Operators of data halls and plant rooms need to know when water or coolant escapes under a raised floor or below a pipe, and where. They need a water leak sensing cable that lies on the floor or in a drip tray and senses along its run. Lengths join end to end, and one technician must be able to swap one while the room keeps running.

The cable is passive. The existing controller drives and reads two loops at no more than 12 V and 1 mA, and works out the distance. Its leaders and the terminators will get the same new ends, so the coupling is ours to define.

The maker moulds and assembles small connectors. It has no cable-making line and no unscrewing moulds.

| Need | Target or limit |
|---|---|
| Volume | 20,000 lengths a year |
| Works cost | 45 dollars or less |
| Length, set by existing floor plans | 7.5 m, within 3% |
| Existing floor clips | Take round cable of 5 to 6 mm |
| Floor grommets that the ends pass | 30 mm hole |
| Mass, for adhesive clips under pipes | 250 g or less |
| Smallest leak, anywhere along a run | Puddle 50 mm across, 1 mm deep |
| False alarms | None from a dry metal floor |
| Loop resistance that the controller accepts | 12 to 17 ohm per metre of cable |
| Pull on a joined run | 250 N |
| Joining | By hand in 10 s, one way only, no loose parts |
| Joint under water or glycol mix | 50 mm deep, 0 to 60 °C |
| Rigid plastics of the ends | UL 94 V-0 |
| Carton, inside | 320 x 320 x 50 mm |

The designer's answer:

**What the floor and the controller demand**

Two loops need four conductors: two resistive wires that water can touch, and two insulated returns. Every joint therefore carries four poles. The 250 N pull comes from someone dragging a run by its end. I size the load path for 310 N, about a quarter more. That load must bypass the wires and contacts.

The clips cap the cable at 6 mm and the grommet caps the ends at 30 mm, so everything in a joint sits in line with the cable.

**Choices weighed**

| Question | Taken | Rejected, and why |
|---|---|---|
| Getting bare wires to the floor | Twisted carrier with two lobes | Straight profile: a wire can lie on top for the whole run |
| Carrier material | Flame-retarded thermoplastic elastomer, 1.2 g/cm³ at most | Fluoropolymer: 14 mm² x 7.5 m x 1.78 g/cm³ = 187 g against 126 g, so about 300 g in all, and dearer. Plain elastomer: 24 g lighter, but without a flame rating |
| Closing the joint | Two-start thread, lead 6.4 | Single start of the same pitch, lead 3.2: the 4.2 mm of travel takes 1.3 turns, not 0.65 |
| Sealing the joint | O-ring squeezed by the plug's face | O-ring round the nose: four keyways, 0.8 deep, cross its path |
| Ends | Own mouldings | Catalogue connectors: two bought ends on every length, while our tools are shared by 20,000 lengths a year |

**Keeping wires near the water but off the metal**

The carrier is 5.4 mm across its lobes. The 1.0 mm sensing wires lie in the slits between them, centred 1.75 mm from the axis. The lobes stand 2.7 − (1.75 + 0.5) = 0.45 mm above the wires. A dry metal plate cannot bridge them, while water 1 mm deep reaches them.

The lay is 22 mm. The two wires face the floor alternately, every 11 mm, so a 50 mm puddle meets both.

The sensing wire is a 13 ohm/m alloy under conductive PVDF. Twisting lengthens it by √(1 + (2π x 1.75/22)²) = 1.118. With the copper return, a loop reads about 14.7 ohm per metre of cable. The returns are buried under the lobes' crowns.

**Taking the pull past the contacts**

A 1.2 mm aramid cord, rated at 700 N, runs on the cable's axis. Behind each connector it ends in a 4 mm knot set in epoxy. At 310 N the knot bears on 11 mm² of resin: 28 MPa.

The resin grips a groove in the plug, π(6.5² − 5.6²) = 34 mm², at 9 MPa. On the receptacle it grips two ribs; one alone would see 7 MPa. The resin also runs 10 mm onto the primed carrier and buries the solder joints.

**A joint that closes in under a turn**

The plug's nose is 12.8 mm across at its face and has 0.1 mm of play a side in the receptacle. One wide and three narrow keys allow one position only. They engage 4.6 mm before the pins reach the plug's face.

A ring on the plug carries two lugs of 50 degrees each. They run in the receptacle's grooves and lock after 235 degrees. The nose then stands on a ledge and squeezes the 1.5 mm O-ring into a 1.15 mm gland, which is 23%. The nose is 0.3 mm longer than the bore, so the flange cannot touch the rim first. The lugs stop 10 degrees short of the grooves' ends, which leaves room for moulding scatter.

The thread's slope is 6.4/(π x 16.65) = 0.12. Friction above that holds the ring, and a low detent, 0.1 mm in the lugs' way, backs it up. Each lug's tail is cut back so that the lug is past the detent before the nose seats.

At 310 N the lugs bear on about 11.5 mm²: 27 MPa.

**Contacts for repeated swaps**

Pins are 1.57 mm round on a 4 mm square. Each socket has two leaves, 0.25 x 1.5 mm and 5.6 mm long, which the pin spreads by 0.285 mm each. Force = 3EIδ/L³ = 3 x 110,000 x 0.00195 x 0.285/176 = 1.0 N a leaf. Stress at the root is about 375 MPa; hard phosphor bronze yields at about 500. Wear over many swaps is still to be tested. The full pin diameter wipes 2.7 mm.

Pins and sockets press in from the rear against a shoulder or a step, which takes the pull of unmating. The resin behind them takes the push of mating.

**Pieces and how they are made**

| Piece | Material | Process and what it asks |
|---|---|---|
| Carrier | TPE V0 | Extruded over cord and wires and twisted hot on an outside cable line. One section throughout. The program draws its 3.7 mm round core, laid in the coil; lobes and wires are set out as strands |
| Receptacle body, plug body | PA6-GF30 V0 | Moulds split along the axis. A front core forms each sealing face, so no seam crosses it |
| Coupling ring | PA6-GF30 V0 | Moulded along its axis. Fingers through two windows form the backs of the lugs, as there are no unscrewing cores |
| Pins, 80,000 a year | Brass C260, gold finish | Cold-headed from 2 mm wire, so round throughout |
| Sockets, 80,000 a year | Phosphor bronze, gold finish | Progressive die and plating; 0.25 mm strip rolled to open seams |

Bought: EPDM O-rings (EPDM stands glycol), steel retaining rings 13 x 1, aramid cord, wires, wire sleeves, V-0 epoxy, adhesive-lined heat-shrink printed NOT FOR PLENUMS, and cable ties.

**Order of assembly**

1. Cut the cable and slide both outer sleeves on, unshrunk.
2. Bare the ends, knot the cord and sleeve the loose sensing wires.
3. Press the sockets into the plug. Slide the coupling ring on from the rear and spring the retaining ring in behind it.
4. Press the pins and the O-ring into the receptacle.
5. Solder the wires and test both loops.
6. Prime the carrier and pot both ends in split moulds, the plug face up so that resin stays short of the leaves.
7. Slide the sleeves home and shrink them.
8. Coil the cable and fit two ties.

**Check against the brief**

| Target | Verdict |
|---|---|
| 20,000 a year | The tooling suits it; the outside line's capacity is to be agreed |
| 45 dollars | Not costed; quotes must be summed before release. The elastomer, own mouldings, headed pins and stamped sockets serve it |
| 7.5 m within 3% | Met, about 7.5 m of cable |
| Clips, 5 to 6 mm | Met, 5.4 mm |
| 30 mm grommet | Met, 23.4 mm over the ring's ribs |
| 250 g | Not shown yet: carrier 126, cord 9, wires 68, ends and ties 31 = 234 g, but the carrier's density is assumed; to be weighed with the chosen carrier grade |
| 50 mm puddle anywhere | Missed at joints: between sleeve ends, 87.8 + 85.4 − 12 = 161 mm is blind, and more where the thicker ends hold the cable beside them off the floor. Elsewhere the geometry allows it; sensitivity to be tested. Before release the ends must be made to sense leaks too, or the buyer must agree to blind joints; shorter sleeves alone would still leave 45 + 49 − 12 = 82 mm blind |
| Dry metal floor | Met on a flat floor, 0.45 mm clear; a raised burr could still touch a wire, and two could bridge both. Rough floors are to be tried, and the wires set deeper if they alarm |
| 12 to 17 ohm/m | Met, 14.7 |
| 250 N | To be tested |
| Joining in 10 s | One way only and no loose parts: met. Time and torque to be tested. The ring also opens by hand, at 12 V or less, so one technician can swap a length while the room runs; the loops are open meanwhile |
| 50 mm under water, 0 to 60 °C | To be tested |
| V-0 | Met if the nylon and epoxy grades are rated so at 0.7 and 0.6 mm, their thinnest walls; to be checked when they are chosen |
| Carton | Met, about 275 x 270 x 38 mm with the ends |

Weak spots still open:

- A knot can cost a cord half its strength. That leaves 350 N against 310. If a knotted sample holds less, the cord must be stronger.
- The ring's lip is only about 0.8 mm wide at its windows. I estimate 63 MPa at their corners and 55 MPa at the lug roots, against about 100 for damp nylon. Heat lowers that, so a pull test at 60 °C must confirm this, or lip and lugs must grow.
- Moulding scatter could cut the O-ring's squeeze to about 10%. The gland needs closer limits or less depth.
- An uncoupled end is not sealed. It needs a cap, which the model lacks, or the buyer must agree to keep it dry.
- The cable bends at about 40 mm radius where it leaves the coil for the receptacle, tighter than the 50 mm I would like. It must be laid wider there.

The space under a raised floor is often an air plenum, and a plain elastomer carrier would have no flame rating at all. The carrier is therefore a V-0 grade, which may be dearer and stiffer. That alone does not admit the cable to plenums: they ask for NFPA 262, their flame and smoke test, which few elastomers pass. Both sleeves are therefore printed NOT FOR PLENUMS, and such floors stay closed to the cable until it passes. The buyer must say which of the brief's floors are plenums; for those the cable needs materials that pass.

The gravest: the ends cannot sense leaks. It has to be worked out how both sensing wires can meet water along the sleeves and past the turning ring, without touching a metal floor or letting water in to the contacts. The model does not have this.

design.py (build123d, millimetres) builds the pieces and their assembly, and ends with product, the parts list, where each made piece names the folder of its shop programs. Its other words: bodies: what moves as one, the first standing still; joins: how the copies of a body hold; joints: a tree, each at 0 in the pose drawn; flexible: thin and springy; cables: drawn only; order: each copy with the way it comes from, and how far; show: about six seconds of the product at work; along: threaded on before the wire is fixed; in_place: wound, tied or threaded where it sits; yearly: how many are made in a year; spec: the ratings, loads, sizes and flows of such a product; tools: tool points with their payload.

FILE: design.py
"""Locating water leak sensing cable, 7.5 m, coiled and tied as shipped."""
import math
from bisect import bisect
from functools import cache
from itertools import accumulate, pairwise

from build123d import *


# Carrier: two broad blue lobes twisted left-hand, with a black sensing wire in each of the narrow slits between them
CABLE_D, LOBE_D, LAY = 5.4, 4, 22
LOBE_R = (CABLE_D - LOBE_D) / 2
WIRE_D, SENSE_R = 1, 1.75
CARRIER_D, SUPPORT_D, SIGNAL_R = 3.7, 1.2, 1.9  # its core, the cord on the axis, and a signal wire under each lobe's crown
STEPS = 4  # lobes and wires are led through so many places in a lay

# Coil, from the plug end: (radius, height) at each step round it, one line a turn
COIL_START, COIL_STEP = 48, 60
COIL = [
    (93, 3.5), (103.5, 3), (102, 3.5), (92, 3.5), (97.5, 3), (92, 3),
    (84, 5.5), (88.5, 5), (92, 3), (86, 4), (91, 4.5), (85.5, 4),
    (80, 10), (82, 8.5), (87, 5.5), (80.5, 5.5), (89, 11), (81, 8.5),
    (78.5, 15), (78, 13), (83.5, 12), (90, 9.5), (88, 16.5), (86, 15),
    (86, 11), (86.5, 12), (89, 13), (94.5, 14), (94, 16), (88.5, 21.5),
    (85.5, 16.5), (83, 16.5), (80, 18), (84, 10.5), (81.5, 19), (75.5, 22.5),
    (80.5, 20.5), (81.5, 27), (77, 30.5), (81, 21.5), (88.5, 22.5), (84.5, 35),
    (86, 23), (90.5, 19.5), (88, 21), (86.5, 22), (94.5, 23), (97.5, 20.5),
    (92, 20.5), (100, 19), (97.5, 22), (92, 20), (100, 22.5), (104.5, 25),
    (97.5, 15), (99, 13.5), (102.5, 17.5), (102.5, 18.5), (100, 16.5), (101, 13),
    (91, 15), (92.5, 13.5), (94, 10), (96.5, 8.5), (95, 9.5), (101, 6.5),
    (91.5, 9.5), (98.5, 7.5), (98.5, 13.5), (100.5, 13), (104, 12.5), (107.5, 12.5),
    (98, 9), (112, 5), (105, 13), (101, 3),
]
LEAD_OUT = [(-25.5, -97, 5.5), (14.5, -105, 7.5), (28.5, -114.5, 9.5)]  # through the near tie and out from under the coil
PLUG_END = (102.5, 39, 5, -52.5, -45)  # the sleeve's tail, heading, roll
RECEPTACLE_END = (40.5, -121, 10, -21, 45)

# Cable ties, 3.6 x 140, round the oval bundle
TIES = [(COIL_START, 88.5), (267, 93)]  # angle and radius on the coil
TIE_Z, TIE_LEAN, BUNDLE_W, BUNDLE_H = 13, 45, 25.5, 21.5
TIE_W, TIE_T, HEAD_L, HEAD_H, HEAD_W = 3.6, 1.2, 6.4, 4.6, 6.2
TEETH, TOOTH_H, TOOTH_W = 72, 0.4, 2.2

# Mating face: a circular plastic connector with four size 16 contacts. Each end has its axis along z
# and its front face at z = 0; depths run back from there.
PITCH, ENTRY_D = 4, 1.8  # the contacts' square, and their holes
CAVITIES = [Rot(Z=90 * quarter) * Pos(PITCH / 2, PITCH / 2) for quarter in range(4)]
NOSE_R, FIT, PLAY = 6.4, 0.1, 0.15  # the nose and its keys have less play than the pins in their holes, the ring more
FUNNEL, BORE_L = 0.3, 12  # lead-in at each hole; locked, the nose stands on the ledge at the end of the bore
MATED = Pos(Z=-BORE_L) * Rot(Y=180)  # one end, locked on the other
CORD_D, O_RING_D, GLAND_R, GLAND_L = 1.5, 8.5, 5.6, 1.15  # the O-ring inside that ledge, which the nose squeezes by 23%
KEYS, KEY_H, KEY_AT = {45: 3.2, 135: 1.8, 225: 1.8, 315: 1.8}, 0.7, 1  # angle and width of the keys
THREAD_R, ROOT_R, LEAD = 8.75, 7.75, 6.4  # two starts, right-hand
GROOVE_W, FLANK = 1.7, 0.25  # width at the root, and the lean of each flank
LUG_W, LUG_ARC = 1.45, 50
INLET_ARC, RAMP_ARC, RAMP_LEAD = LUG_ARC + 4, 45, 4 * LEAD  # each groove runs out through the rim
STOP_ANGLE, STOP_W, DETENT_ANGLE, DETENT_D, DETENT_H = 90, 4, 150, 6, 0.25
END_ANGLE, END_AT = STOP_ANGLE + LUG_ARC / 2, 6.6  # where a lug meets its stop, and the depth of the groove's middle there
OVERRUN = 10  # the nose is seated, and the lug at rest, so many degrees before the stop
LOCK_ANGLE, LOCK_AT = END_ANGLE + OVERRUN, END_AT - LEAD * OVERRUN / 360
RELIEF_ARC, RELIEF_R = 15, ROOT_R + DETENT_H + FIT  # a lug's tail is cut back, so that it is past the detent before the nose seats

# Mouldings
DRAFT, SHUT_OFF, CHAMFER, FILLET, LEAN = 0.55, 3, 0.4, 0.3, 0.1
SLOPE = math.tan(math.radians(DRAFT))
CORE_R, RIB_W, RIB_PITCH = 6.5, 1.6, 3.2  # the rear of both bodies, under the sleeves
PIN_PRESS, BOX_PRESS = 0.02, 0.07  # by which a pin, without its knurl, and a socket are larger than their seats

# Receptacle
SHELL_L, THREAD_L = 12, 10.5
COLLAR_R, COLLAR_T, COLLAR_FLATS = 11.5, 2.4, 22.4
BORE_R, FLOOR_AT = NOSE_R + FIT, BORE_L + GLAND_L
RECEPTACLE_L, CUP_R, CUP_AT = 25, 5.5, 16.4
RECEPTACLE_RIBS = (7.5, 18, 2)  # radius, depth of the first, count

# Plug and coupling ring
PLUG_L, NOSE_L, FACE_T, FLANGE_R, FLANGE_T = 21, BORE_L + 0.3, 1.4, 7.7, 1.3
WAIST_R, WAIST_AT, WAIST_L = 5.6, 18, 1.5  # the groove that the potting locks into
SEAT_AT, SEAT_L = NOSE_L + FLANGE_T, 2.2  # where the ring's lip runs
CLIP_AT, CLIP_T, CLIP_W, CLIP_GAP = SEAT_AT + SEAT_L, 1, 1.4, 2  # the retaining ring behind it
CLIP_R, CLIP_SLOT = 6.2, 1.1  # its groove, DIN 471 for a shaft of 13
RING_R, RING_L, RING_BORE_R, RING_EDGE = 10.7, 11.5, 8.95, 0.6
LIP_R, LIP_T = CORE_R + PLAY, 1.6
RING_PLAY = (SEAT_L - LIP_T) / 2
RING_BACK = SEAT_AT + SEAT_L - RING_PLAY
LUG_AT = BORE_L + RING_PLAY - LOCK_AT + (GROOVE_W - LUG_W) / 2
GRIPS, GRIP_W, GRIP_R, GRIP_L = 10, 1.7, 11.7, 10.5

# Contacts are pressed in from the rear; their solder barrels stand out behind the bodies
TAIL_L, BARREL_L = 4, 3.5
PIN_D, PIN_AT, POINT_L = 1.57, 5.6, 1.3  # size 16, round, with a bullet nose
SHANK_D, TAPER_L, SHOULDER_D, SHOULDER_T, SHOULDER_EDGE, BARREL_BORE = 2, 0.6, 3, 0.8, 0.2, 1.2
STRIP, CORNER, SEAM = 0.25, 0.75, 0.3  # the socket is rolled from strip: a box with two leaves, and a barrel
BOX_W, BOX_AT, BOX_END, BOX_SEAT_L, BARREL_W = 3, 8, 20, 3, 2
BARREL_X, LEAF_ROOM = (BARREL_W - BOX_W) / 2, 2
LEAF_W, LEAF_ROOT, TIP_AT, FLARE_L, THROAT, MOUTH = 1.5, 0.3, 1.7, 0.7, 1, 1.4  # the throat is narrower than the pin
LEAF = [(BOX_W / 2 - STRIP, BOX_AT), (BOX_W / 2 - STRIP, BOX_AT - LEAF_ROOT), (THROAT / 2, TIP_AT + FLARE_L), (MOUTH / 2, TIP_AT)]

# Potting, behind each body: it holds the knotted support, buries the joints and runs on over the carrier
KNOT_D, KNOT_AT, KNOT_L, CARRIER_AT, POTTING_L, POTTING_R = 4, 5, 5, 14, 24, 3.3
BARED_D, WIRE_SLEEVE_D, WIRE_SLEEVE_AT = 1.4, 1.5, 4.5  # the support spreads where it is bared
PLUG_LOBES, RECEPTACLE_LOBES = 135, 45  # the angle at which the lobes end; the sensing wires lie square to them

# Adhesive-lined heat-shrink sleeves as shrunk: (distance from the front edge, outer radius)
SLEEVE_L, NECK_R, MOUTH_R, BOND = 71, 5, 8.8, 0.05
PLUG_SLEEVE = [(0, 9.8), (3, 9.6), (6.5, 9), (10.5, 8.2), (13.5, 6.3), (17, 5.2), (22, NECK_R)]
RECEPTACLE_SLEEVE = [(0, 10.3), (7, 9.9), (14.5, 9.3), (18, 8.5), (21, 8.1), (24, 6.2), (27.5, 5.2), (33, NECK_R)]
PLUG_SLEEVE_AT, RECEPTACLE_SLEEVE_AT = CLIP_AT + CLIP_T, SHELL_L + COLLAR_T


def turned(points, rounded=False):
    """A solid of revolution from (radius, depth) points; rounded fills its square inside corners."""
    with BuildPart() as solid:
        with BuildSketch(Plane.XZ) as outline:
            Polygon(*[(r, -depth) for r, depth in points], align=None)
            if rounded:
                corners = [Vector(r, -depth) for r, depth in points]
                inside = [b for a, b, c in zip(corners, corners[1:], corners[2:])
                          if (b - a).normalized().cross((c - b).normalized()).Z > 0.95]
                fillet([outline.vertices().sort_by_distance(corner)[0] for corner in inside], FILLET)
        revolve(axis=Axis.Z)
    return solid.part


def collar(inner, outer, front, thick):
    return turned([(inner, front), (outer, front), (outer, front + thick), (inner, front + thick)])


def helical(r0, r1, width, depth, angle, arc, lead=LEAD):
    """A trapezoid, width wide at the thread's root, that rises at the lead from that depth and angle."""
    h0, h1 = (width / 2 + FLANK * (r - ROOT_R) for r in (r0, r1))
    with BuildPart() as solid:
        with BuildSketch(Plane.XZ):
            Polygon((r0, -h0), (r1, -h1), (r1, h1), (r0, h0), align=None)
        sweep(path=Edge.make_helix(lead, lead * arc / 360, r0), is_frenet=True)
    return Pos(Z=-depth) * Rot(Z=angle) * solid.part


def ribs(r, first, count):
    """Outline of the ribs that the potting grips."""
    starts = [first + i * RIB_PITCH for i in range(count)]
    return [p for d in starts for p in ((CORE_R, d - LEAN), (r, d), (r, d + RIB_W), (CORE_R, d + RIB_W + LEAN))]


def pin_room():
    """The cup in the receptacle's rear, and the four seats in its floor."""
    with BuildPart() as room:
        add(turned([(0, CUP_AT), (CUP_R - (RECEPTACLE_L - CUP_AT) * SLOPE, CUP_AT), (CUP_R, RECEPTACLE_L), (0, RECEPTACLE_L)]))
        with BuildSketch(Plane.XY.offset(-CUP_AT)), Locations(*CAVITIES):
            Circle((SHANK_D - PIN_PRESS) / 2)
        extrude(amount=CUP_AT - FLOOR_AT)
        fillet(room.edges().filter_by_position(Axis.Z, -CUP_AT - LEAN, LEAN - CUP_AT), SHOULDER_EDGE)
    return room.part


def socket_room():
    """Four cavities: room for the leaves, a step that stops the box, its seat, and a lead-in."""
    seat, free = BOX_W - BOX_PRESS, BOX_W - BOX_PRESS + 2 * SLOPE * (BOX_END - BOX_AT - BOX_SEAT_L)
    with BuildPart() as room:
        for depth, width in ((BOX_AT, seat), (BOX_AT + BOX_SEAT_L, seat), (BOX_END, free), (PLUG_L, free + 2 * LEAN)):
            with BuildSketch(Plane.XY.offset(-depth)):
                RectangleRounded(width, width, CORNER + (width - BOX_W) / 2)
        loft(ruled=True)
        with BuildSketch(Plane.XY.offset(-BOX_AT)):
            Rectangle(LEAF_ROOM, seat)
        extrude(amount=BOX_AT - FACE_T, taper=DRAFT)
    return [place * room.part for place in CAVITIES]


def keys(play):
    """The receptacle's polarising keys, or with play the room that they need in the plug."""
    with BuildPart() as bars:
        with BuildSketch(Plane.XY.offset(-BORE_L)):
            for angle, width in KEYS.items():
                with PolarLocations(NOSE_R - KEY_H - play, 1, angle):
                    Rectangle(2 * KEY_H, width + 2 * play, align=(Align.MIN, Align.CENTER))
        extrude(amount=BORE_L - KEY_AT + play, taper=DRAFT)
    return bars.part


def groove_at(angle):
    """Depth of a groove's middle behind the receptacle's rim."""
    return END_AT + LEAD * (END_ANGLE - angle) / 360


def inlet():
    """Where a groove lies open to the rim, and the ramp on which its rear flank runs out and lifts the lug off."""
    start, end, shift = 360 - INLET_ARC / 2, 360 + INLET_ARC / 2, (LEAD - GROOVE_W) / 2
    return [helical(ROOT_R - FILLET, THREAD_R + PLAY, LEAD, groove_at(angle) - shift, angle, arc, lead)
            for angle, arc, lead in ((start, INLET_ARC, LEAD), (end, RAMP_ARC, RAMP_LEAD))]


def thread():
    """Two grooves, each with an inlet, a detent and a stop for a lug of the ring."""
    height, sunk = THREAD_R - ROOT_R, ROOT_R - FILLET
    stop = Pos(STOP_W / 2, THREAD_R, -groove_at(STOP_ANGLE)) * Box(STOP_W, 4 * height, LEAD / 2, mode=Mode.PRIVATE)
    grooves = [helical(sunk, THREAD_R + PLAY, GROOVE_W, groove_at(angle), angle, arc) - stop
               for angle, arc in ((-180, 180), (0, 180), (180, 180 - INLET_ARC / 2))]
    with BuildPart() as ridges:
        add(turned([(0, 0), (THREAD_R - CHAMFER, 0), (THREAD_R, CHAMFER), (THREAD_R, THREAD_L), (sunk, THREAD_L + FLANK), (0, THREAD_L + FLANK)]))
        for groove in grooves + inlet():
            with PolarLocations(0, 2):
                add(groove, mode=Mode.SUBTRACT)
        with Locations((0, 0, -groove_at(DETENT_ANGLE))), PolarLocations(ROOT_R + DETENT_H - DETENT_D / 2, 2, DETENT_ANGLE):
            Cylinder(DETENT_D / 2, LEAD / 2)
    return ridges.part


def make_receptacle_body():
    mouth = BORE_R + BORE_L * SLOPE
    with BuildPart() as body:
        add(turned([(0, 0), (ROOT_R, 0), (ROOT_R, SHELL_L - LEAN), (COLLAR_R, SHELL_L), (COLLAR_R, RECEPTACLE_SLEEVE_AT - LEAN),
                    (CORE_R, RECEPTACLE_SLEEVE_AT), *ribs(*RECEPTACLE_RIBS), (CORE_R, RECEPTACLE_L), (0, RECEPTACLE_L)], rounded=True))
        Box(COLLAR_FLATS, 3 * COLLAR_R, 3 * RECEPTACLE_L, mode=Mode.INTERSECT)
        add(thread())
        add(turned([(0, 0), (mouth + PLAY, 0), (mouth, PLAY), (BORE_R, BORE_L), (GLAND_R, BORE_L), (GLAND_R, FLOOR_AT), (0, FLOOR_AT)]),
            mode=Mode.SUBTRACT)
        add(keys(0))
        add(pin_room(), mode=Mode.SUBTRACT)
    return body.part


def make_o_ring():
    # Slightly larger than its gland, so that it stays in when the ends are parted
    with BuildPart() as ring:
        Torus((O_RING_D + CORD_D) / 2, CORD_D / 2)
    return ring.part


def make_plug_body():
    waist = [(CORE_R, WAIST_AT - LEAN), (WAIST_R, WAIST_AT), (WAIST_R, WAIST_AT + WAIST_L), (CORE_R, WAIST_AT + WAIST_L + LEAN)]
    with BuildPart() as body:
        add(turned([(0, 0), (NOSE_R - CHAMFER, 0), (NOSE_R, CHAMFER), (NOSE_R + NOSE_L * SLOPE, NOSE_L), (FLANGE_R, NOSE_L),
                    (FLANGE_R, SEAT_AT), (CORE_R, SEAT_AT), *waist, (CORE_R, PLUG_L), (0, PLUG_L)], rounded=True))
        add(collar(CLIP_R, FLANGE_R, CLIP_AT, CLIP_SLOT), mode=Mode.SUBTRACT)
        add(MATED * keys(FIT), mode=Mode.SUBTRACT)
        add(socket_room(), mode=Mode.SUBTRACT)
        with Locations(*CAVITIES):
            CounterSinkHole(ENTRY_D / 2, ENTRY_D / 2 + FUNNEL, FACE_T, 90)
    return body.part


def make_retaining_ring():
    # Sprung into the plug's groove, it keeps the coupling ring on
    with BuildPart() as ring:
        add(collar(CLIP_R, CLIP_R + CLIP_W, CLIP_AT, CLIP_T))
        Box(RING_R, CLIP_GAP, 2 * PLUG_L, align=(Align.MIN, Align.CENTER, Align.CENTER), mode=Mode.SUBTRACT)
    return ring.part


def lug_band(r0, r1, arc, extra=0):
    """A length of a lug's helix, with so much extra on its back."""
    return Rot(Z=90) * helical(r0, r1, LUG_W + extra, LUG_AT + extra / 2 + LEAD * arc / 720, -arc / 2, arc)


def lug_gaps():
    # Windows in the lip and channels that end in the backs of the lugs, in place of an unscrewing core.
    # They widen to the rear, so that the mould's fingers shut on its core at an angle
    inner, outer, lip = ROOT_R + PLAY, RING_BORE_R + PLAY, RING_BACK - LIP_T
    window = inner - (lip - LUG_AT) * math.tan(math.radians(SHUT_OFF))
    with BuildPart() as gaps:
        add(turned([(inner, LUG_AT), (outer, LUG_AT), (outer + RING_L * SLOPE, RING_BACK), (window - LIP_T * SLOPE, RING_BACK), (window, lip)]))
        with BuildSketch(Plane.XY.offset(-LUG_AT)):
            Polygon((0, 0), *[polar(90 + side * LUG_ARC / 2, GRIP_R, 0) for side in (-1, 1)], align=None)
        extrude(amount=LUG_AT - RING_BACK, taper=-SHUT_OFF, mode=Mode.INTERSECT)
        add(lug_band(ROOT_R, RING_R, INLET_ARC), mode=Mode.SUBTRACT)
        add(Rot(Z=180) * gaps.part)
    return gaps.part


def make_coupling_ring():
    front, lip = RING_BACK - RING_L, RING_BACK - LIP_T
    with BuildPart() as ring:
        add(turned([(RING_R - RING_L * SLOPE, front), (RING_R, RING_BACK), (LIP_R, RING_BACK), (LIP_R, lip + PLAY), (LIP_R + PLAY, lip),
                    (RING_BORE_R, lip), (RING_BORE_R + RING_L * SLOPE, front)], rounded=True))
        fillet(ring.edges().group_by(Axis.Z)[-1].sort_by(SortBy.RADIUS)[-1], RING_EDGE)
        with BuildSketch(Plane.XY.offset(-RING_BACK)), PolarLocations(GRIP_R, GRIPS):
            Rectangle(2 * (GRIP_R - RING_R), GRIP_W, align=(Align.MAX, Align.CENTER))
        extrude(amount=GRIP_L, taper=DRAFT)
        fillet([e for e in ring.edges() if e.length > GRIP_L and math.hypot(e.center().X, e.center().Y) > GRIP_R - FILLET], CHAMFER)
        with PolarLocations(0, 2):
            add(lug_band(ROOT_R + PLAY, RING_BORE_R + CHAMFER, LUG_ARC, extra=PLAY))
        with Locations((0, 0, -LUG_AT - LEAD / 2)), PolarLocations(0, 2, 90 - LUG_ARC / 2 - RELIEF_ARC):
            Cylinder(RELIEF_R, LEAD, 2 * RELIEF_ARC, align=None, mode=Mode.SUBTRACT)
        add(lug_gaps(), mode=Mode.SUBTRACT)
    return ring.part


def pin_section():
    """Half of the pin: nose, the knurled shank that is pressed in, the shoulder that stops it, and the barrel."""
    end, shank, shoulder = RECEPTACLE_L + TAIL_L, SHANK_D / 2, (CUP_AT, CUP_AT + SHOULDER_T)
    points = [(PIN_D / 2, FLOOR_AT - TAPER_L), (shank, FLOOR_AT), (shank, shoulder[0]), *[(SHOULDER_D / 2, d) for d in shoulder],
              (shank, shoulder[1]), (shank, end), (BARREL_BORE / 2, end), (BARREL_BORE / 2, end - BARREL_L), (0, end - BARREL_L)]
    with BuildSketch(Plane.XZ) as half:
        with BuildLine():
            nose = EllipticalCenterArc((0, -PIN_AT - POINT_L), PIN_D / 2, POINT_L, arc_size=90)
            Polyline(nose @ 0, *[(r, -d) for r, d in points], nose @ 1)
        make_face()
        fillet(half.vertices().filter_by_position(Axis.Y, -shoulder[1] - LEAN, LEAN - shoulder[0]), SHOULDER_EDGE)
    return half.sketch


def make_pin_contact():
    with BuildPart() as pin:
        revolve(pin_section().face(), Axis.Z)
    return pin.part


def rolled(width, front, back):
    """A square tube that shares the socket's floor, with its seam toward +x."""
    with BuildPart() as tube:
        with BuildSketch(Plane.XY.offset(-back)), Locations(((width - BOX_W) / 2, 0)):
            RectangleRounded(width, width, CORNER)
            RectangleRounded(width - 2 * STRIP, width - 2 * STRIP, CORNER - STRIP, mode=Mode.SUBTRACT)
            Rectangle(width, SEAM, align=(Align.MIN, Align.CENTER), mode=Mode.SUBTRACT)
        extrude(amount=back - front)
    return tube.part


def make_socket_contact():
    barrel, wide, narrow = PLUG_L + TAIL_L - BARREL_L, BOX_W / 2 - CORNER, BARREL_W / 2 - CORNER
    with BuildPart() as socket:
        with BuildSketch(Plane.YZ):
            with BuildLine():
                Polyline([(y, -d) for y, d in reversed(LEAF)])
                offset(amount=STRIP, side=Side.LEFT, kind=Kind.INTERSECTION)
            make_face()
        extrude(amount=LEAF_W / 2, both=True)
        mirror(about=Plane.XZ)
        add(rolled(BOX_W, BOX_AT, BOX_END))
        with BuildSketch(Plane.YZ.offset(-BOX_W / 2)):  # the neck
            Polygon((-wide, -BOX_END), (-narrow, -barrel), (narrow, -barrel), (wide, -BOX_END), align=None)
        extrude(amount=STRIP)
        add(rolled(BARREL_W, barrel, barrel + BARREL_L))
    return socket.part


def carrier_room(length, angle):
    """The room that the twisted cable takes behind a body, its lobes starting at that angle."""
    with BuildSketch() as section:
        with PolarLocations(LOBE_R, 2):
            Circle(LOBE_D / 2)
    room = Solid.extrude_linear_with_rotation(section.face(), (0, 0, 0), (0, 0, -3 * LAY), -3 * 360)
    return Pos(Z=-length - CARRIER_AT) * Rot(Z=angle) * room


def potting_outline(rows, front, length):
    """What a sleeve shrinks onto; between mouth and neck its wall keeps the section that it has on the cable."""
    wall = NECK_R**2 - (CABLE_D / 2)**2
    return [*[(min(max(math.sqrt(r**2 - wall), POTTING_R), MOUTH_R), front + d) for d, r in rows], (POTTING_R, length + POTTING_L)]

def sleeve(rows, front, length, angle):
    # Behind the potting its lining fills the cable's grooves
    bore = [(r + BOND, -d) for r, d in potting_outline(rows, front, length)]
    with BuildPart() as tube:
        with BuildSketch(Plane.XZ):
            with BuildLine():
                skin = Spline([(r, -front - d) for d, r in rows], tangents=[(-0.06, -1), (0, -1)])
                Polyline(skin @ 0, *bore, (0, -length - POTTING_L), (0, -front - SLEEVE_L), (NECK_R, -front - SLEEVE_L), skin @ 1)
            make_face()
        revolve(axis=Axis.Z)
        fillet(tube.edges().group_by(Axis.Z)[0].sort_by(SortBy.RADIUS)[-1], CHAMFER)
        add(carrier_room(length, angle), mode=Mode.SUBTRACT)
    return tube.part


def make_plug_sleeve():
    return sleeve(PLUG_SLEEVE, PLUG_SLEEVE_AT, PLUG_L, PLUG_LOBES)


def make_receptacle_sleeve():
    return sleeve(RECEPTACLE_SLEEVE, RECEPTACLE_SLEEVE_AT, RECEPTACLE_L, RECEPTACLE_LOBES)

def make_support_knot():
    # The support's bared end behind a body, with a stopper knot that the resin soaks; drawn as a bead
    rear = KNOT_AT + KNOT_L
    with BuildPart() as end:
        add(turned([(0, KNOT_AT), (KNOT_D / 2, KNOT_AT), (KNOT_D / 2, rear), (BARED_D / 2, rear), (BARED_D / 2, CARRIER_AT), (0, CARRIER_AT)]))
        fillet(end.edges().filter_by(GeomType.CIRCLE).group_by(SortBy.RADIUS)[-1], BARED_D / 2)
    return end.part


def along_wire(d):
    """A rod of that diameter on a sensing wire's way behind a body: past the knot, and in to the carrier."""
    r = PITCH / math.sqrt(2)
    with BuildPart() as rod:
        with BuildLine(Plane.XZ):
            past = Line((r, -WIRE_SLEEVE_AT), (r, -KNOT_AT - KNOT_L))
            Spline(past @ 1, (SENSE_R, -CARRIER_AT), tangents=[(0, -1), (0, -1)])
        with BuildSketch(Plane.XY.offset(-WIRE_SLEEVE_AT)), Locations((r, 0)):
            Circle(d / 2)
        sweep()
    return rod.part


def make_wire_sleeve():
    # It keeps a sensing wire's conductive coat off its neighbours until the resin has set
    return along_wire(WIRE_SLEEVE_D) - along_wire(WIRE_D)


def sensing_wires(length, angle):
    return [Pos(Z=-length) * Rot(Z=angle + side) for side in (90, -90)]


def potting(outline, body, contact, length, angle):
    # It also closes round the bare wire ends and the signal wires, which have no room drawn in it
    with BuildPart() as resin:
        add(turned([(0, outline[0][1]), *outline, (0, length + POTTING_L)]))
        add([body, carrier_room(length, angle), Pos(Z=-length) * make_support_knot()], mode=Mode.SUBTRACT)
        with Locations(*CAVITIES):
            add(contact, mode=Mode.SUBTRACT)
        with Locations(*sensing_wires(length, angle)):
            add(along_wire(WIRE_SLEEVE_D), mode=Mode.SUBTRACT)
    return resin.part


def make_plug_potting():
    # Poured with the face up, as high as the retaining ring: in the sockets it stays well short of the leaves
    outline = potting_outline(PLUG_SLEEVE, PLUG_SLEEVE_AT, PLUG_L)
    return potting(outline, make_plug_body(), make_socket_contact(), PLUG_L, PLUG_LOBES)


def make_receptacle_potting():
    outline = potting_outline(RECEPTACLE_SLEEVE, RECEPTACLE_SLEEVE_AT, RECEPTACLE_L)
    return potting(outline, make_receptacle_body(), make_pin_contact(), RECEPTACLE_L, RECEPTACLE_LOBES)


def make_cable_tie():
    # Pulled tight; the pawl in its head is left out
    with BuildPart() as tie:
        with Locations((0, (BUNDLE_H + HEAD_H) / 2)):
            Box(HEAD_L, HEAD_H, HEAD_W)
            fillet(tie.edges(), TIE_T)
            with Locations((0, TIE_T / 2)):  # the cut tail
                Box(TIE_T, HEAD_H, TIE_W)
        with BuildSketch():
            Ellipse(BUNDLE_W / 2 + TIE_T, BUNDLE_H / 2 + TIE_T)
            bundle = Ellipse(BUNDLE_W / 2, BUNDLE_H / 2, mode=Mode.SUBTRACT).edge()
        extrude(amount=TIE_W / 2, both=True)
        with BuildSketch(), Locations(*[Pos(bundle @ (i / TEETH)) * Rot(Z=360 * i / TEETH) for i in range(TEETH)]):
            RegularPolygon(TOOTH_H, 3)
        extrude(amount=TOOTH_W / 2, both=True, mode=Mode.SUBTRACT)
    return tie.part


def end_place(x, y, z, heading, roll, sleeve_at, rest_r):
    """An end lies on its collar or ring."""
    lift = math.degrees(math.asin((rest_r - z) / SLEEVE_L))
    return Pos(x, y, z) * Rot(Z=heading) * Rot(Y=90 - lift) * Rot(Z=90 + roll) * Pos(Z=sleeve_at + SLEEVE_L)


PLUG = end_place(*PLUG_END, PLUG_SLEEVE_AT, GRIP_R)
RECEPTACLE = end_place(*RECEPTACLE_END, RECEPTACLE_SLEEVE_AT, COLLAR_R)
PLUG_AXIS, RECEPTACLE_AXIS = Plane(PLUG).z_dir, Plane(RECEPTACLE).z_dir


def polar(angle, r, z):
    return Vector(r, 0, z).rotate(Axis.Z, angle)


def two_arcs(start, out, end, into):
    """Tangent arcs from one point and heading to the next."""
    chord = end - start
    along = chord.dot(out + into)
    reach = chord.length**2 / (along + math.sqrt(along**2 + 2 * (1 - out.dot(into)) * chord.length**2))
    first = Edge.make_tangent_arc(start, out, (start + end + (out - into) * reach) / 2)
    return first, Edge.make_tangent_arc(first @ 1, first % 1, end)


@cache
def cable_line():
    """The carrier's axis: straight out of the plug, in arcs round the coil, and straight into the receptacle."""
    turns = [polar(COIL_START + i * COIL_STEP, r, z) for i, (r, z) in enumerate(COIL)]
    points = [Vector(PLUG_END[:3]), *turns, *map(Vector, LEAD_OUT), Vector(RECEPTACLE_END[:3])]
    pulls = [(b - a) / (b - a).length**2 for a, b in pairwise(points)]
    headings = [-PLUG_AXIS, *[(a + b).normalized() for a, b in pairwise(pulls)], RECEPTACLE_AXIS]
    return [Edge.make_line(PLUG.position - PLUG_AXIS * (PLUG_L + CARRIER_AT), points[0]),
            *[arc for a, b in pairwise(zip(points, headings)) for arc in two_arcs(*a, *b)],
            Edge.make_line(points[-1], RECEPTACLE.position - RECEPTACLE_AXIS * (RECEPTACLE_L + CARRIER_AT))]


@cache
def cable_frames():
    """Even steps along that line, which turn with the twist; a whole number of lays brings each wire to its cavity."""
    line = cable_line()
    marks = [0, *accumulate(edge.length for edge in line)]
    lays = round(marks[-1] / LAY)
    first, last, frames = 45 - PLUG_END[-1], 45 + RECEPTACLE_END[-1] - 360 * lays, []
    for share in (i / (lays * STEPS) for i in range(lays * STEPS + 1)):
        n = bisect(marks, share * marks[-1], hi=len(line)) - 1
        u = (share * marks[-1] - marks[n]) / line[n].length
        frames.append(Plane(line[n] @ u, Vector(0, 0, 1).cross(way := line[n] % u), way).location * Rot(Z=first + share * (last - first)))
    return frames


def make_carrier_core():
    with BuildPart() as core:
        with BuildSketch(Plane(cable_frames()[0])):
            Circle(CARRIER_D / 2)
        sweep(path=Wire(cable_line()))
    return core.part


def point(place, way=(0, 0, 1)):
    frame = Plane(place)
    way = (frame.from_local_coords(way) - frame.origin).normalized()
    return ["cable", [round(v, 2) for v in frame.origin], [round(v, 2) for v in way]]


def strand(r, quarter):
    """A lobe or wire that winds round the cable's axis."""
    return [point(frame * Rot(Z=90 * quarter) * Pos(r), (0, -r * math.tau / LAY, 1)) for frame in cable_frames()]


def wire(r, quarter):
    """One conductor, from the barrel of a socket, past both knots, to the barrel of the pin that continues it."""
    run = [TAIL_L - BARREL_L, KNOT_AT, KNOT_AT + KNOT_L]
    socket = [point(PLUG * CAVITIES[1 - quarter] * Pos(x, 0, -PLUG_L - d), (0, 0, -1)) for x, d in zip((BARREL_X, 0, 0), run)]
    pin = [point(RECEPTACLE * CAVITIES[quarter] * Pos(Z=-RECEPTACLE_L - d)) for d in reversed(run)]
    return socket + strand(r, quarter) + pin


if __name__ == "__main__":
    pin, socket, wire_sleeve = make_pin_contact(), make_socket_contact(), make_wire_sleeve()
    knot, tie = make_support_knot(), make_cable_tie()
    assembly = Compound(children=[
        PLUG * make_plug_body(),  # Plug body-1
        PLUG * make_coupling_ring(),  # Coupling ring-1
        PLUG * make_retaining_ring(),  # Retaining ring-1
        *[PLUG * seat * socket for seat in CAVITIES],  # Socket contact
        *[PLUG * place * wire_sleeve for place in sensing_wires(PLUG_L, PLUG_LOBES)],  # Wire sleeve
        PLUG * make_plug_potting(),  # Plug potting-1
        PLUG * make_plug_sleeve(),  # Plug sleeve-1
        RECEPTACLE * make_receptacle_body(),  # Receptacle body-1
        RECEPTACLE * Pos(Z=CORD_D / 2 - FLOOR_AT) * make_o_ring(),  # O-ring-1
        *[RECEPTACLE * seat * pin for seat in CAVITIES],  # Pin contact
        *[RECEPTACLE * place * wire_sleeve for place in sensing_wires(RECEPTACLE_L, RECEPTACLE_LOBES)],  # Wire sleeve
        RECEPTACLE * make_receptacle_potting(),  # Receptacle potting-1
        RECEPTACLE * make_receptacle_sleeve(),  # Receptacle sleeve-1
        make_carrier_core(),  # Carrier core-1
        *[end * knot for end in (PLUG * Pos(Z=-PLUG_L), RECEPTACLE * Pos(Z=-RECEPTACLE_L))],  # Support knot
        *[Pos(polar(angle, r, TIE_Z)) * Rot(Z=angle) * Rot(X=90) * Rot(Z=180 - TIE_LEAN) * tie for angle, r in TIES],  # Cable tie
    ])

PINS, SOCKETS, WIRE_SLEEVES = ([f"{name}-{n}" for n in (1, 2, 3, 4)] for name in ("Pin contact", "Socket contact", "Wire sleeve"))
BLACK, BLUE, YELLOW = "#22272d plastic", "#2a74c8 plastic", "yellow fabric"
SLEEVING = {"bought": "adhesive-lined heat-shrink tube 18/4.5 x 71, printed lengthwise NOT FOR PLENUMS", "material": "polyolefin", "finish": BLACK}
RESIN = {"bought": "two-part epoxy potting resin, V0, with a polyolefin primer for the carrier", "material": "epoxy resin", "finish": BLACK}
product = {
    "name": "Locating water leak sensing cable, 7.5 m",
    "yearly": 20000,
    "pieces": {
        "Carrier core": {"folder": "carrier_core", "material": "TPE V0", "finish": BLUE},
        "Receptacle body": {"folder": "receptacle_body", "material": "PA6-GF30 V0", "finish": BLACK},
        "Plug body": {"folder": "plug_body", "material": "PA6-GF30 V0", "finish": BLACK},
        "Coupling ring": {"folder": "coupling_ring", "material": "PA6-GF30 V0", "finish": BLACK},
        "Pin contact": {"folder": "pin_contact", "material": "brass C260", "finish": "gold"},
        "Socket contact": {"folder": "socket_contact", "material": "phosphor bronze", "finish": "gold"},
        "O-ring": {"bought": f"ORING {O_RING_D}x{CORD_D}", "material": "rubber EPDM"},
        "Retaining ring": {"bought": "external snap ring 13 x 1, without lugs, groove 12.4 x 1.1", "material": "stainless spring steel 301",
                           "finish": "blackened steel", "grams": 0.48, "flexible": True},
        "Receptacle sleeve": SLEEVING,
        "Plug sleeve": SLEEVING,
        "Receptacle potting": RESIN,
        "Plug potting": RESIN,
        "Wire sleeve": {"bought": "heat-shrink tube 1.6/0.8 x 10", "material": "polyolefin", "finish": BLACK, "flexible": True},
        "Support knot": {"bought": "braided aramid cord 1.2, 700 N: its knotted end", "material": "aramid cord", "finish": YELLOW, "flexible": True},
        "Cable tie": {"bought": "cable tie 3.6 x 140, nylon, 180 N", "material": "pa66", "finish": "natural white nylon", "grams": 0.71, "flexible": True},
    },
    "bodies": {"cable": [], "ring": ["Coupling ring-1"]},
    "joins": [  # each wire is also soldered into its two barrels
        *[[socket, "Plug body-1", "press"] for socket in SOCKETS],
        *[[pin, "Receptacle body-1", "press"] for pin in PINS],
        ["O-ring-1", "Receptacle body-1", "press"],
        ["Retaining ring-1", "Plug body-1", "snap"],
        *[[potting, "Carrier core-1", "glue"] for potting in ("Plug potting-1", "Receptacle potting-1")],
        *[[tie, "Carrier core-1", "tie"] for tie in ("Cable tie-1", "Cable tie-2")],
        *[["Plug potting-1", other, "glue"] for other in ("Plug body-1", "Plug sleeve-1", "Support knot-1", *SOCKETS, *WIRE_SLEEVES[:2])],
        *[["Receptacle potting-1", other, "glue"] for other in ("Receptacle body-1", "Receptacle sleeve-1", "Support knot-2", *PINS, *WIRE_SLEEVES[2:])],
    ],
    # Uncoupled, the ring turns all round; on the next length's receptacle it is a screw that seats the nose
    "joints": [{"name": "ring", "type": "hinge", "on": "cable", "moves": "ring", "at": PLUG.position, "axis": PLUG_AXIS}],
    "order": [
        # The carrier is extruded over the support and the four wires, and twisted hot.
        # The length is cut straight, and coiled only just before the ties go on
        {"put": ["Carrier core-1"]},
        {"put": ["Support knot-1", "Support knot-2"], "in_place": "tied"},
        {"put": WIRE_SLEEVES, "in_place": "threaded"},
        {"group": "plug", "steps": [{"put": ["Plug body-1"]}, {"put": SOCKETS, "from": -PLUG_AXIS, "travel": 25},
                                    {"put": ["Coupling ring-1"], "from": -PLUG_AXIS, "travel": 25},
                                    {"put": ["Retaining ring-1"], "from": -PLUG_AXIS, "travel": 15}]},
        {"group": "receptacle", "steps": [{"put": ["Receptacle body-1"]}, {"put": PINS, "from": -RECEPTACLE_AXIS, "travel": 25},
                                          {"put": ["O-ring-1"], "from": RECEPTACLE_AXIS, "travel": 20}]},
        {"put": ["@plug"], "from": PLUG_AXIS, "travel": 20},  # the wires are soldered into the barrels, and the loops tested
        {"put": ["@receptacle"], "from": RECEPTACLE_AXIS, "travel": 20},
        {"put": ["Plug potting-1", "Receptacle potting-1"], "in_place": "poured"},  # in split moulds, which are taken off again
        # The sleeves have waited unshrunk on the cable since it was cut; now they are slid home and shrunk
        {"put": ["Plug sleeve-1", "Receptacle sleeve-1"], "along": "Carrier core-1"},
        {"put": ["Cable tie-1", "Cable tie-2"], "in_place": "tied"},
    ],
    "show": [{"move": {"ring": 360 - LOCK_ANGLE}, "seconds": 3}, {"move": {"ring": 0}, "seconds": 3}],
    "spec": {
        "volts": 12, "watts": 0.01, "amps": {"Pin contact-1": 1, "Socket contact-1": 1},  # the contacts' rating; the loops carry under 1 mA
        "grams": 234,  # carrier 126, cord 9, the four wires 68, ends and ties 31
        # Keys and thread are the maker's own: its leaders and terminators have ends from the same moulds
        "mates": [["Pin contact-1", "size 16 pin, 1.57 round"], ["Socket contact-1", "size 16 socket, for a 1.57 pin"]],
        "swap": {"pull": -PLUG_AXIS, "grip": "Coupling ring-1", "release": "ring", "tools": False},
        "loads": [{"on": "Coupling ring-1", "newtons": 310, "way": PLUG_AXIS}],
    },
    "cables": [
        *[{"d": LOBE_D, "finish": BLUE, "through": strand(LOBE_R, quarter)} for quarter in (0, 2)],  # extruded with the core
        {"d": SUPPORT_D, "finish": YELLOW, "through": [point(frame) for frame in cable_frames()[::2]]},  # the support, from knot to knot
        # Sensing wires: resistance alloy of 13 ohm a metre in conductive PVDF. Signal wires: 26 AWG tinned copper in blue PVDF
        *[{"d": WIRE_D, "finish": "black plastic", "through": wire(SENSE_R, quarter)} for quarter in (1, 3)],
        *[{"d": WIRE_D, "finish": BLUE, "through": wire(SIGNAL_R, quarter)} for quarter in (0, 2)],
    ],
}
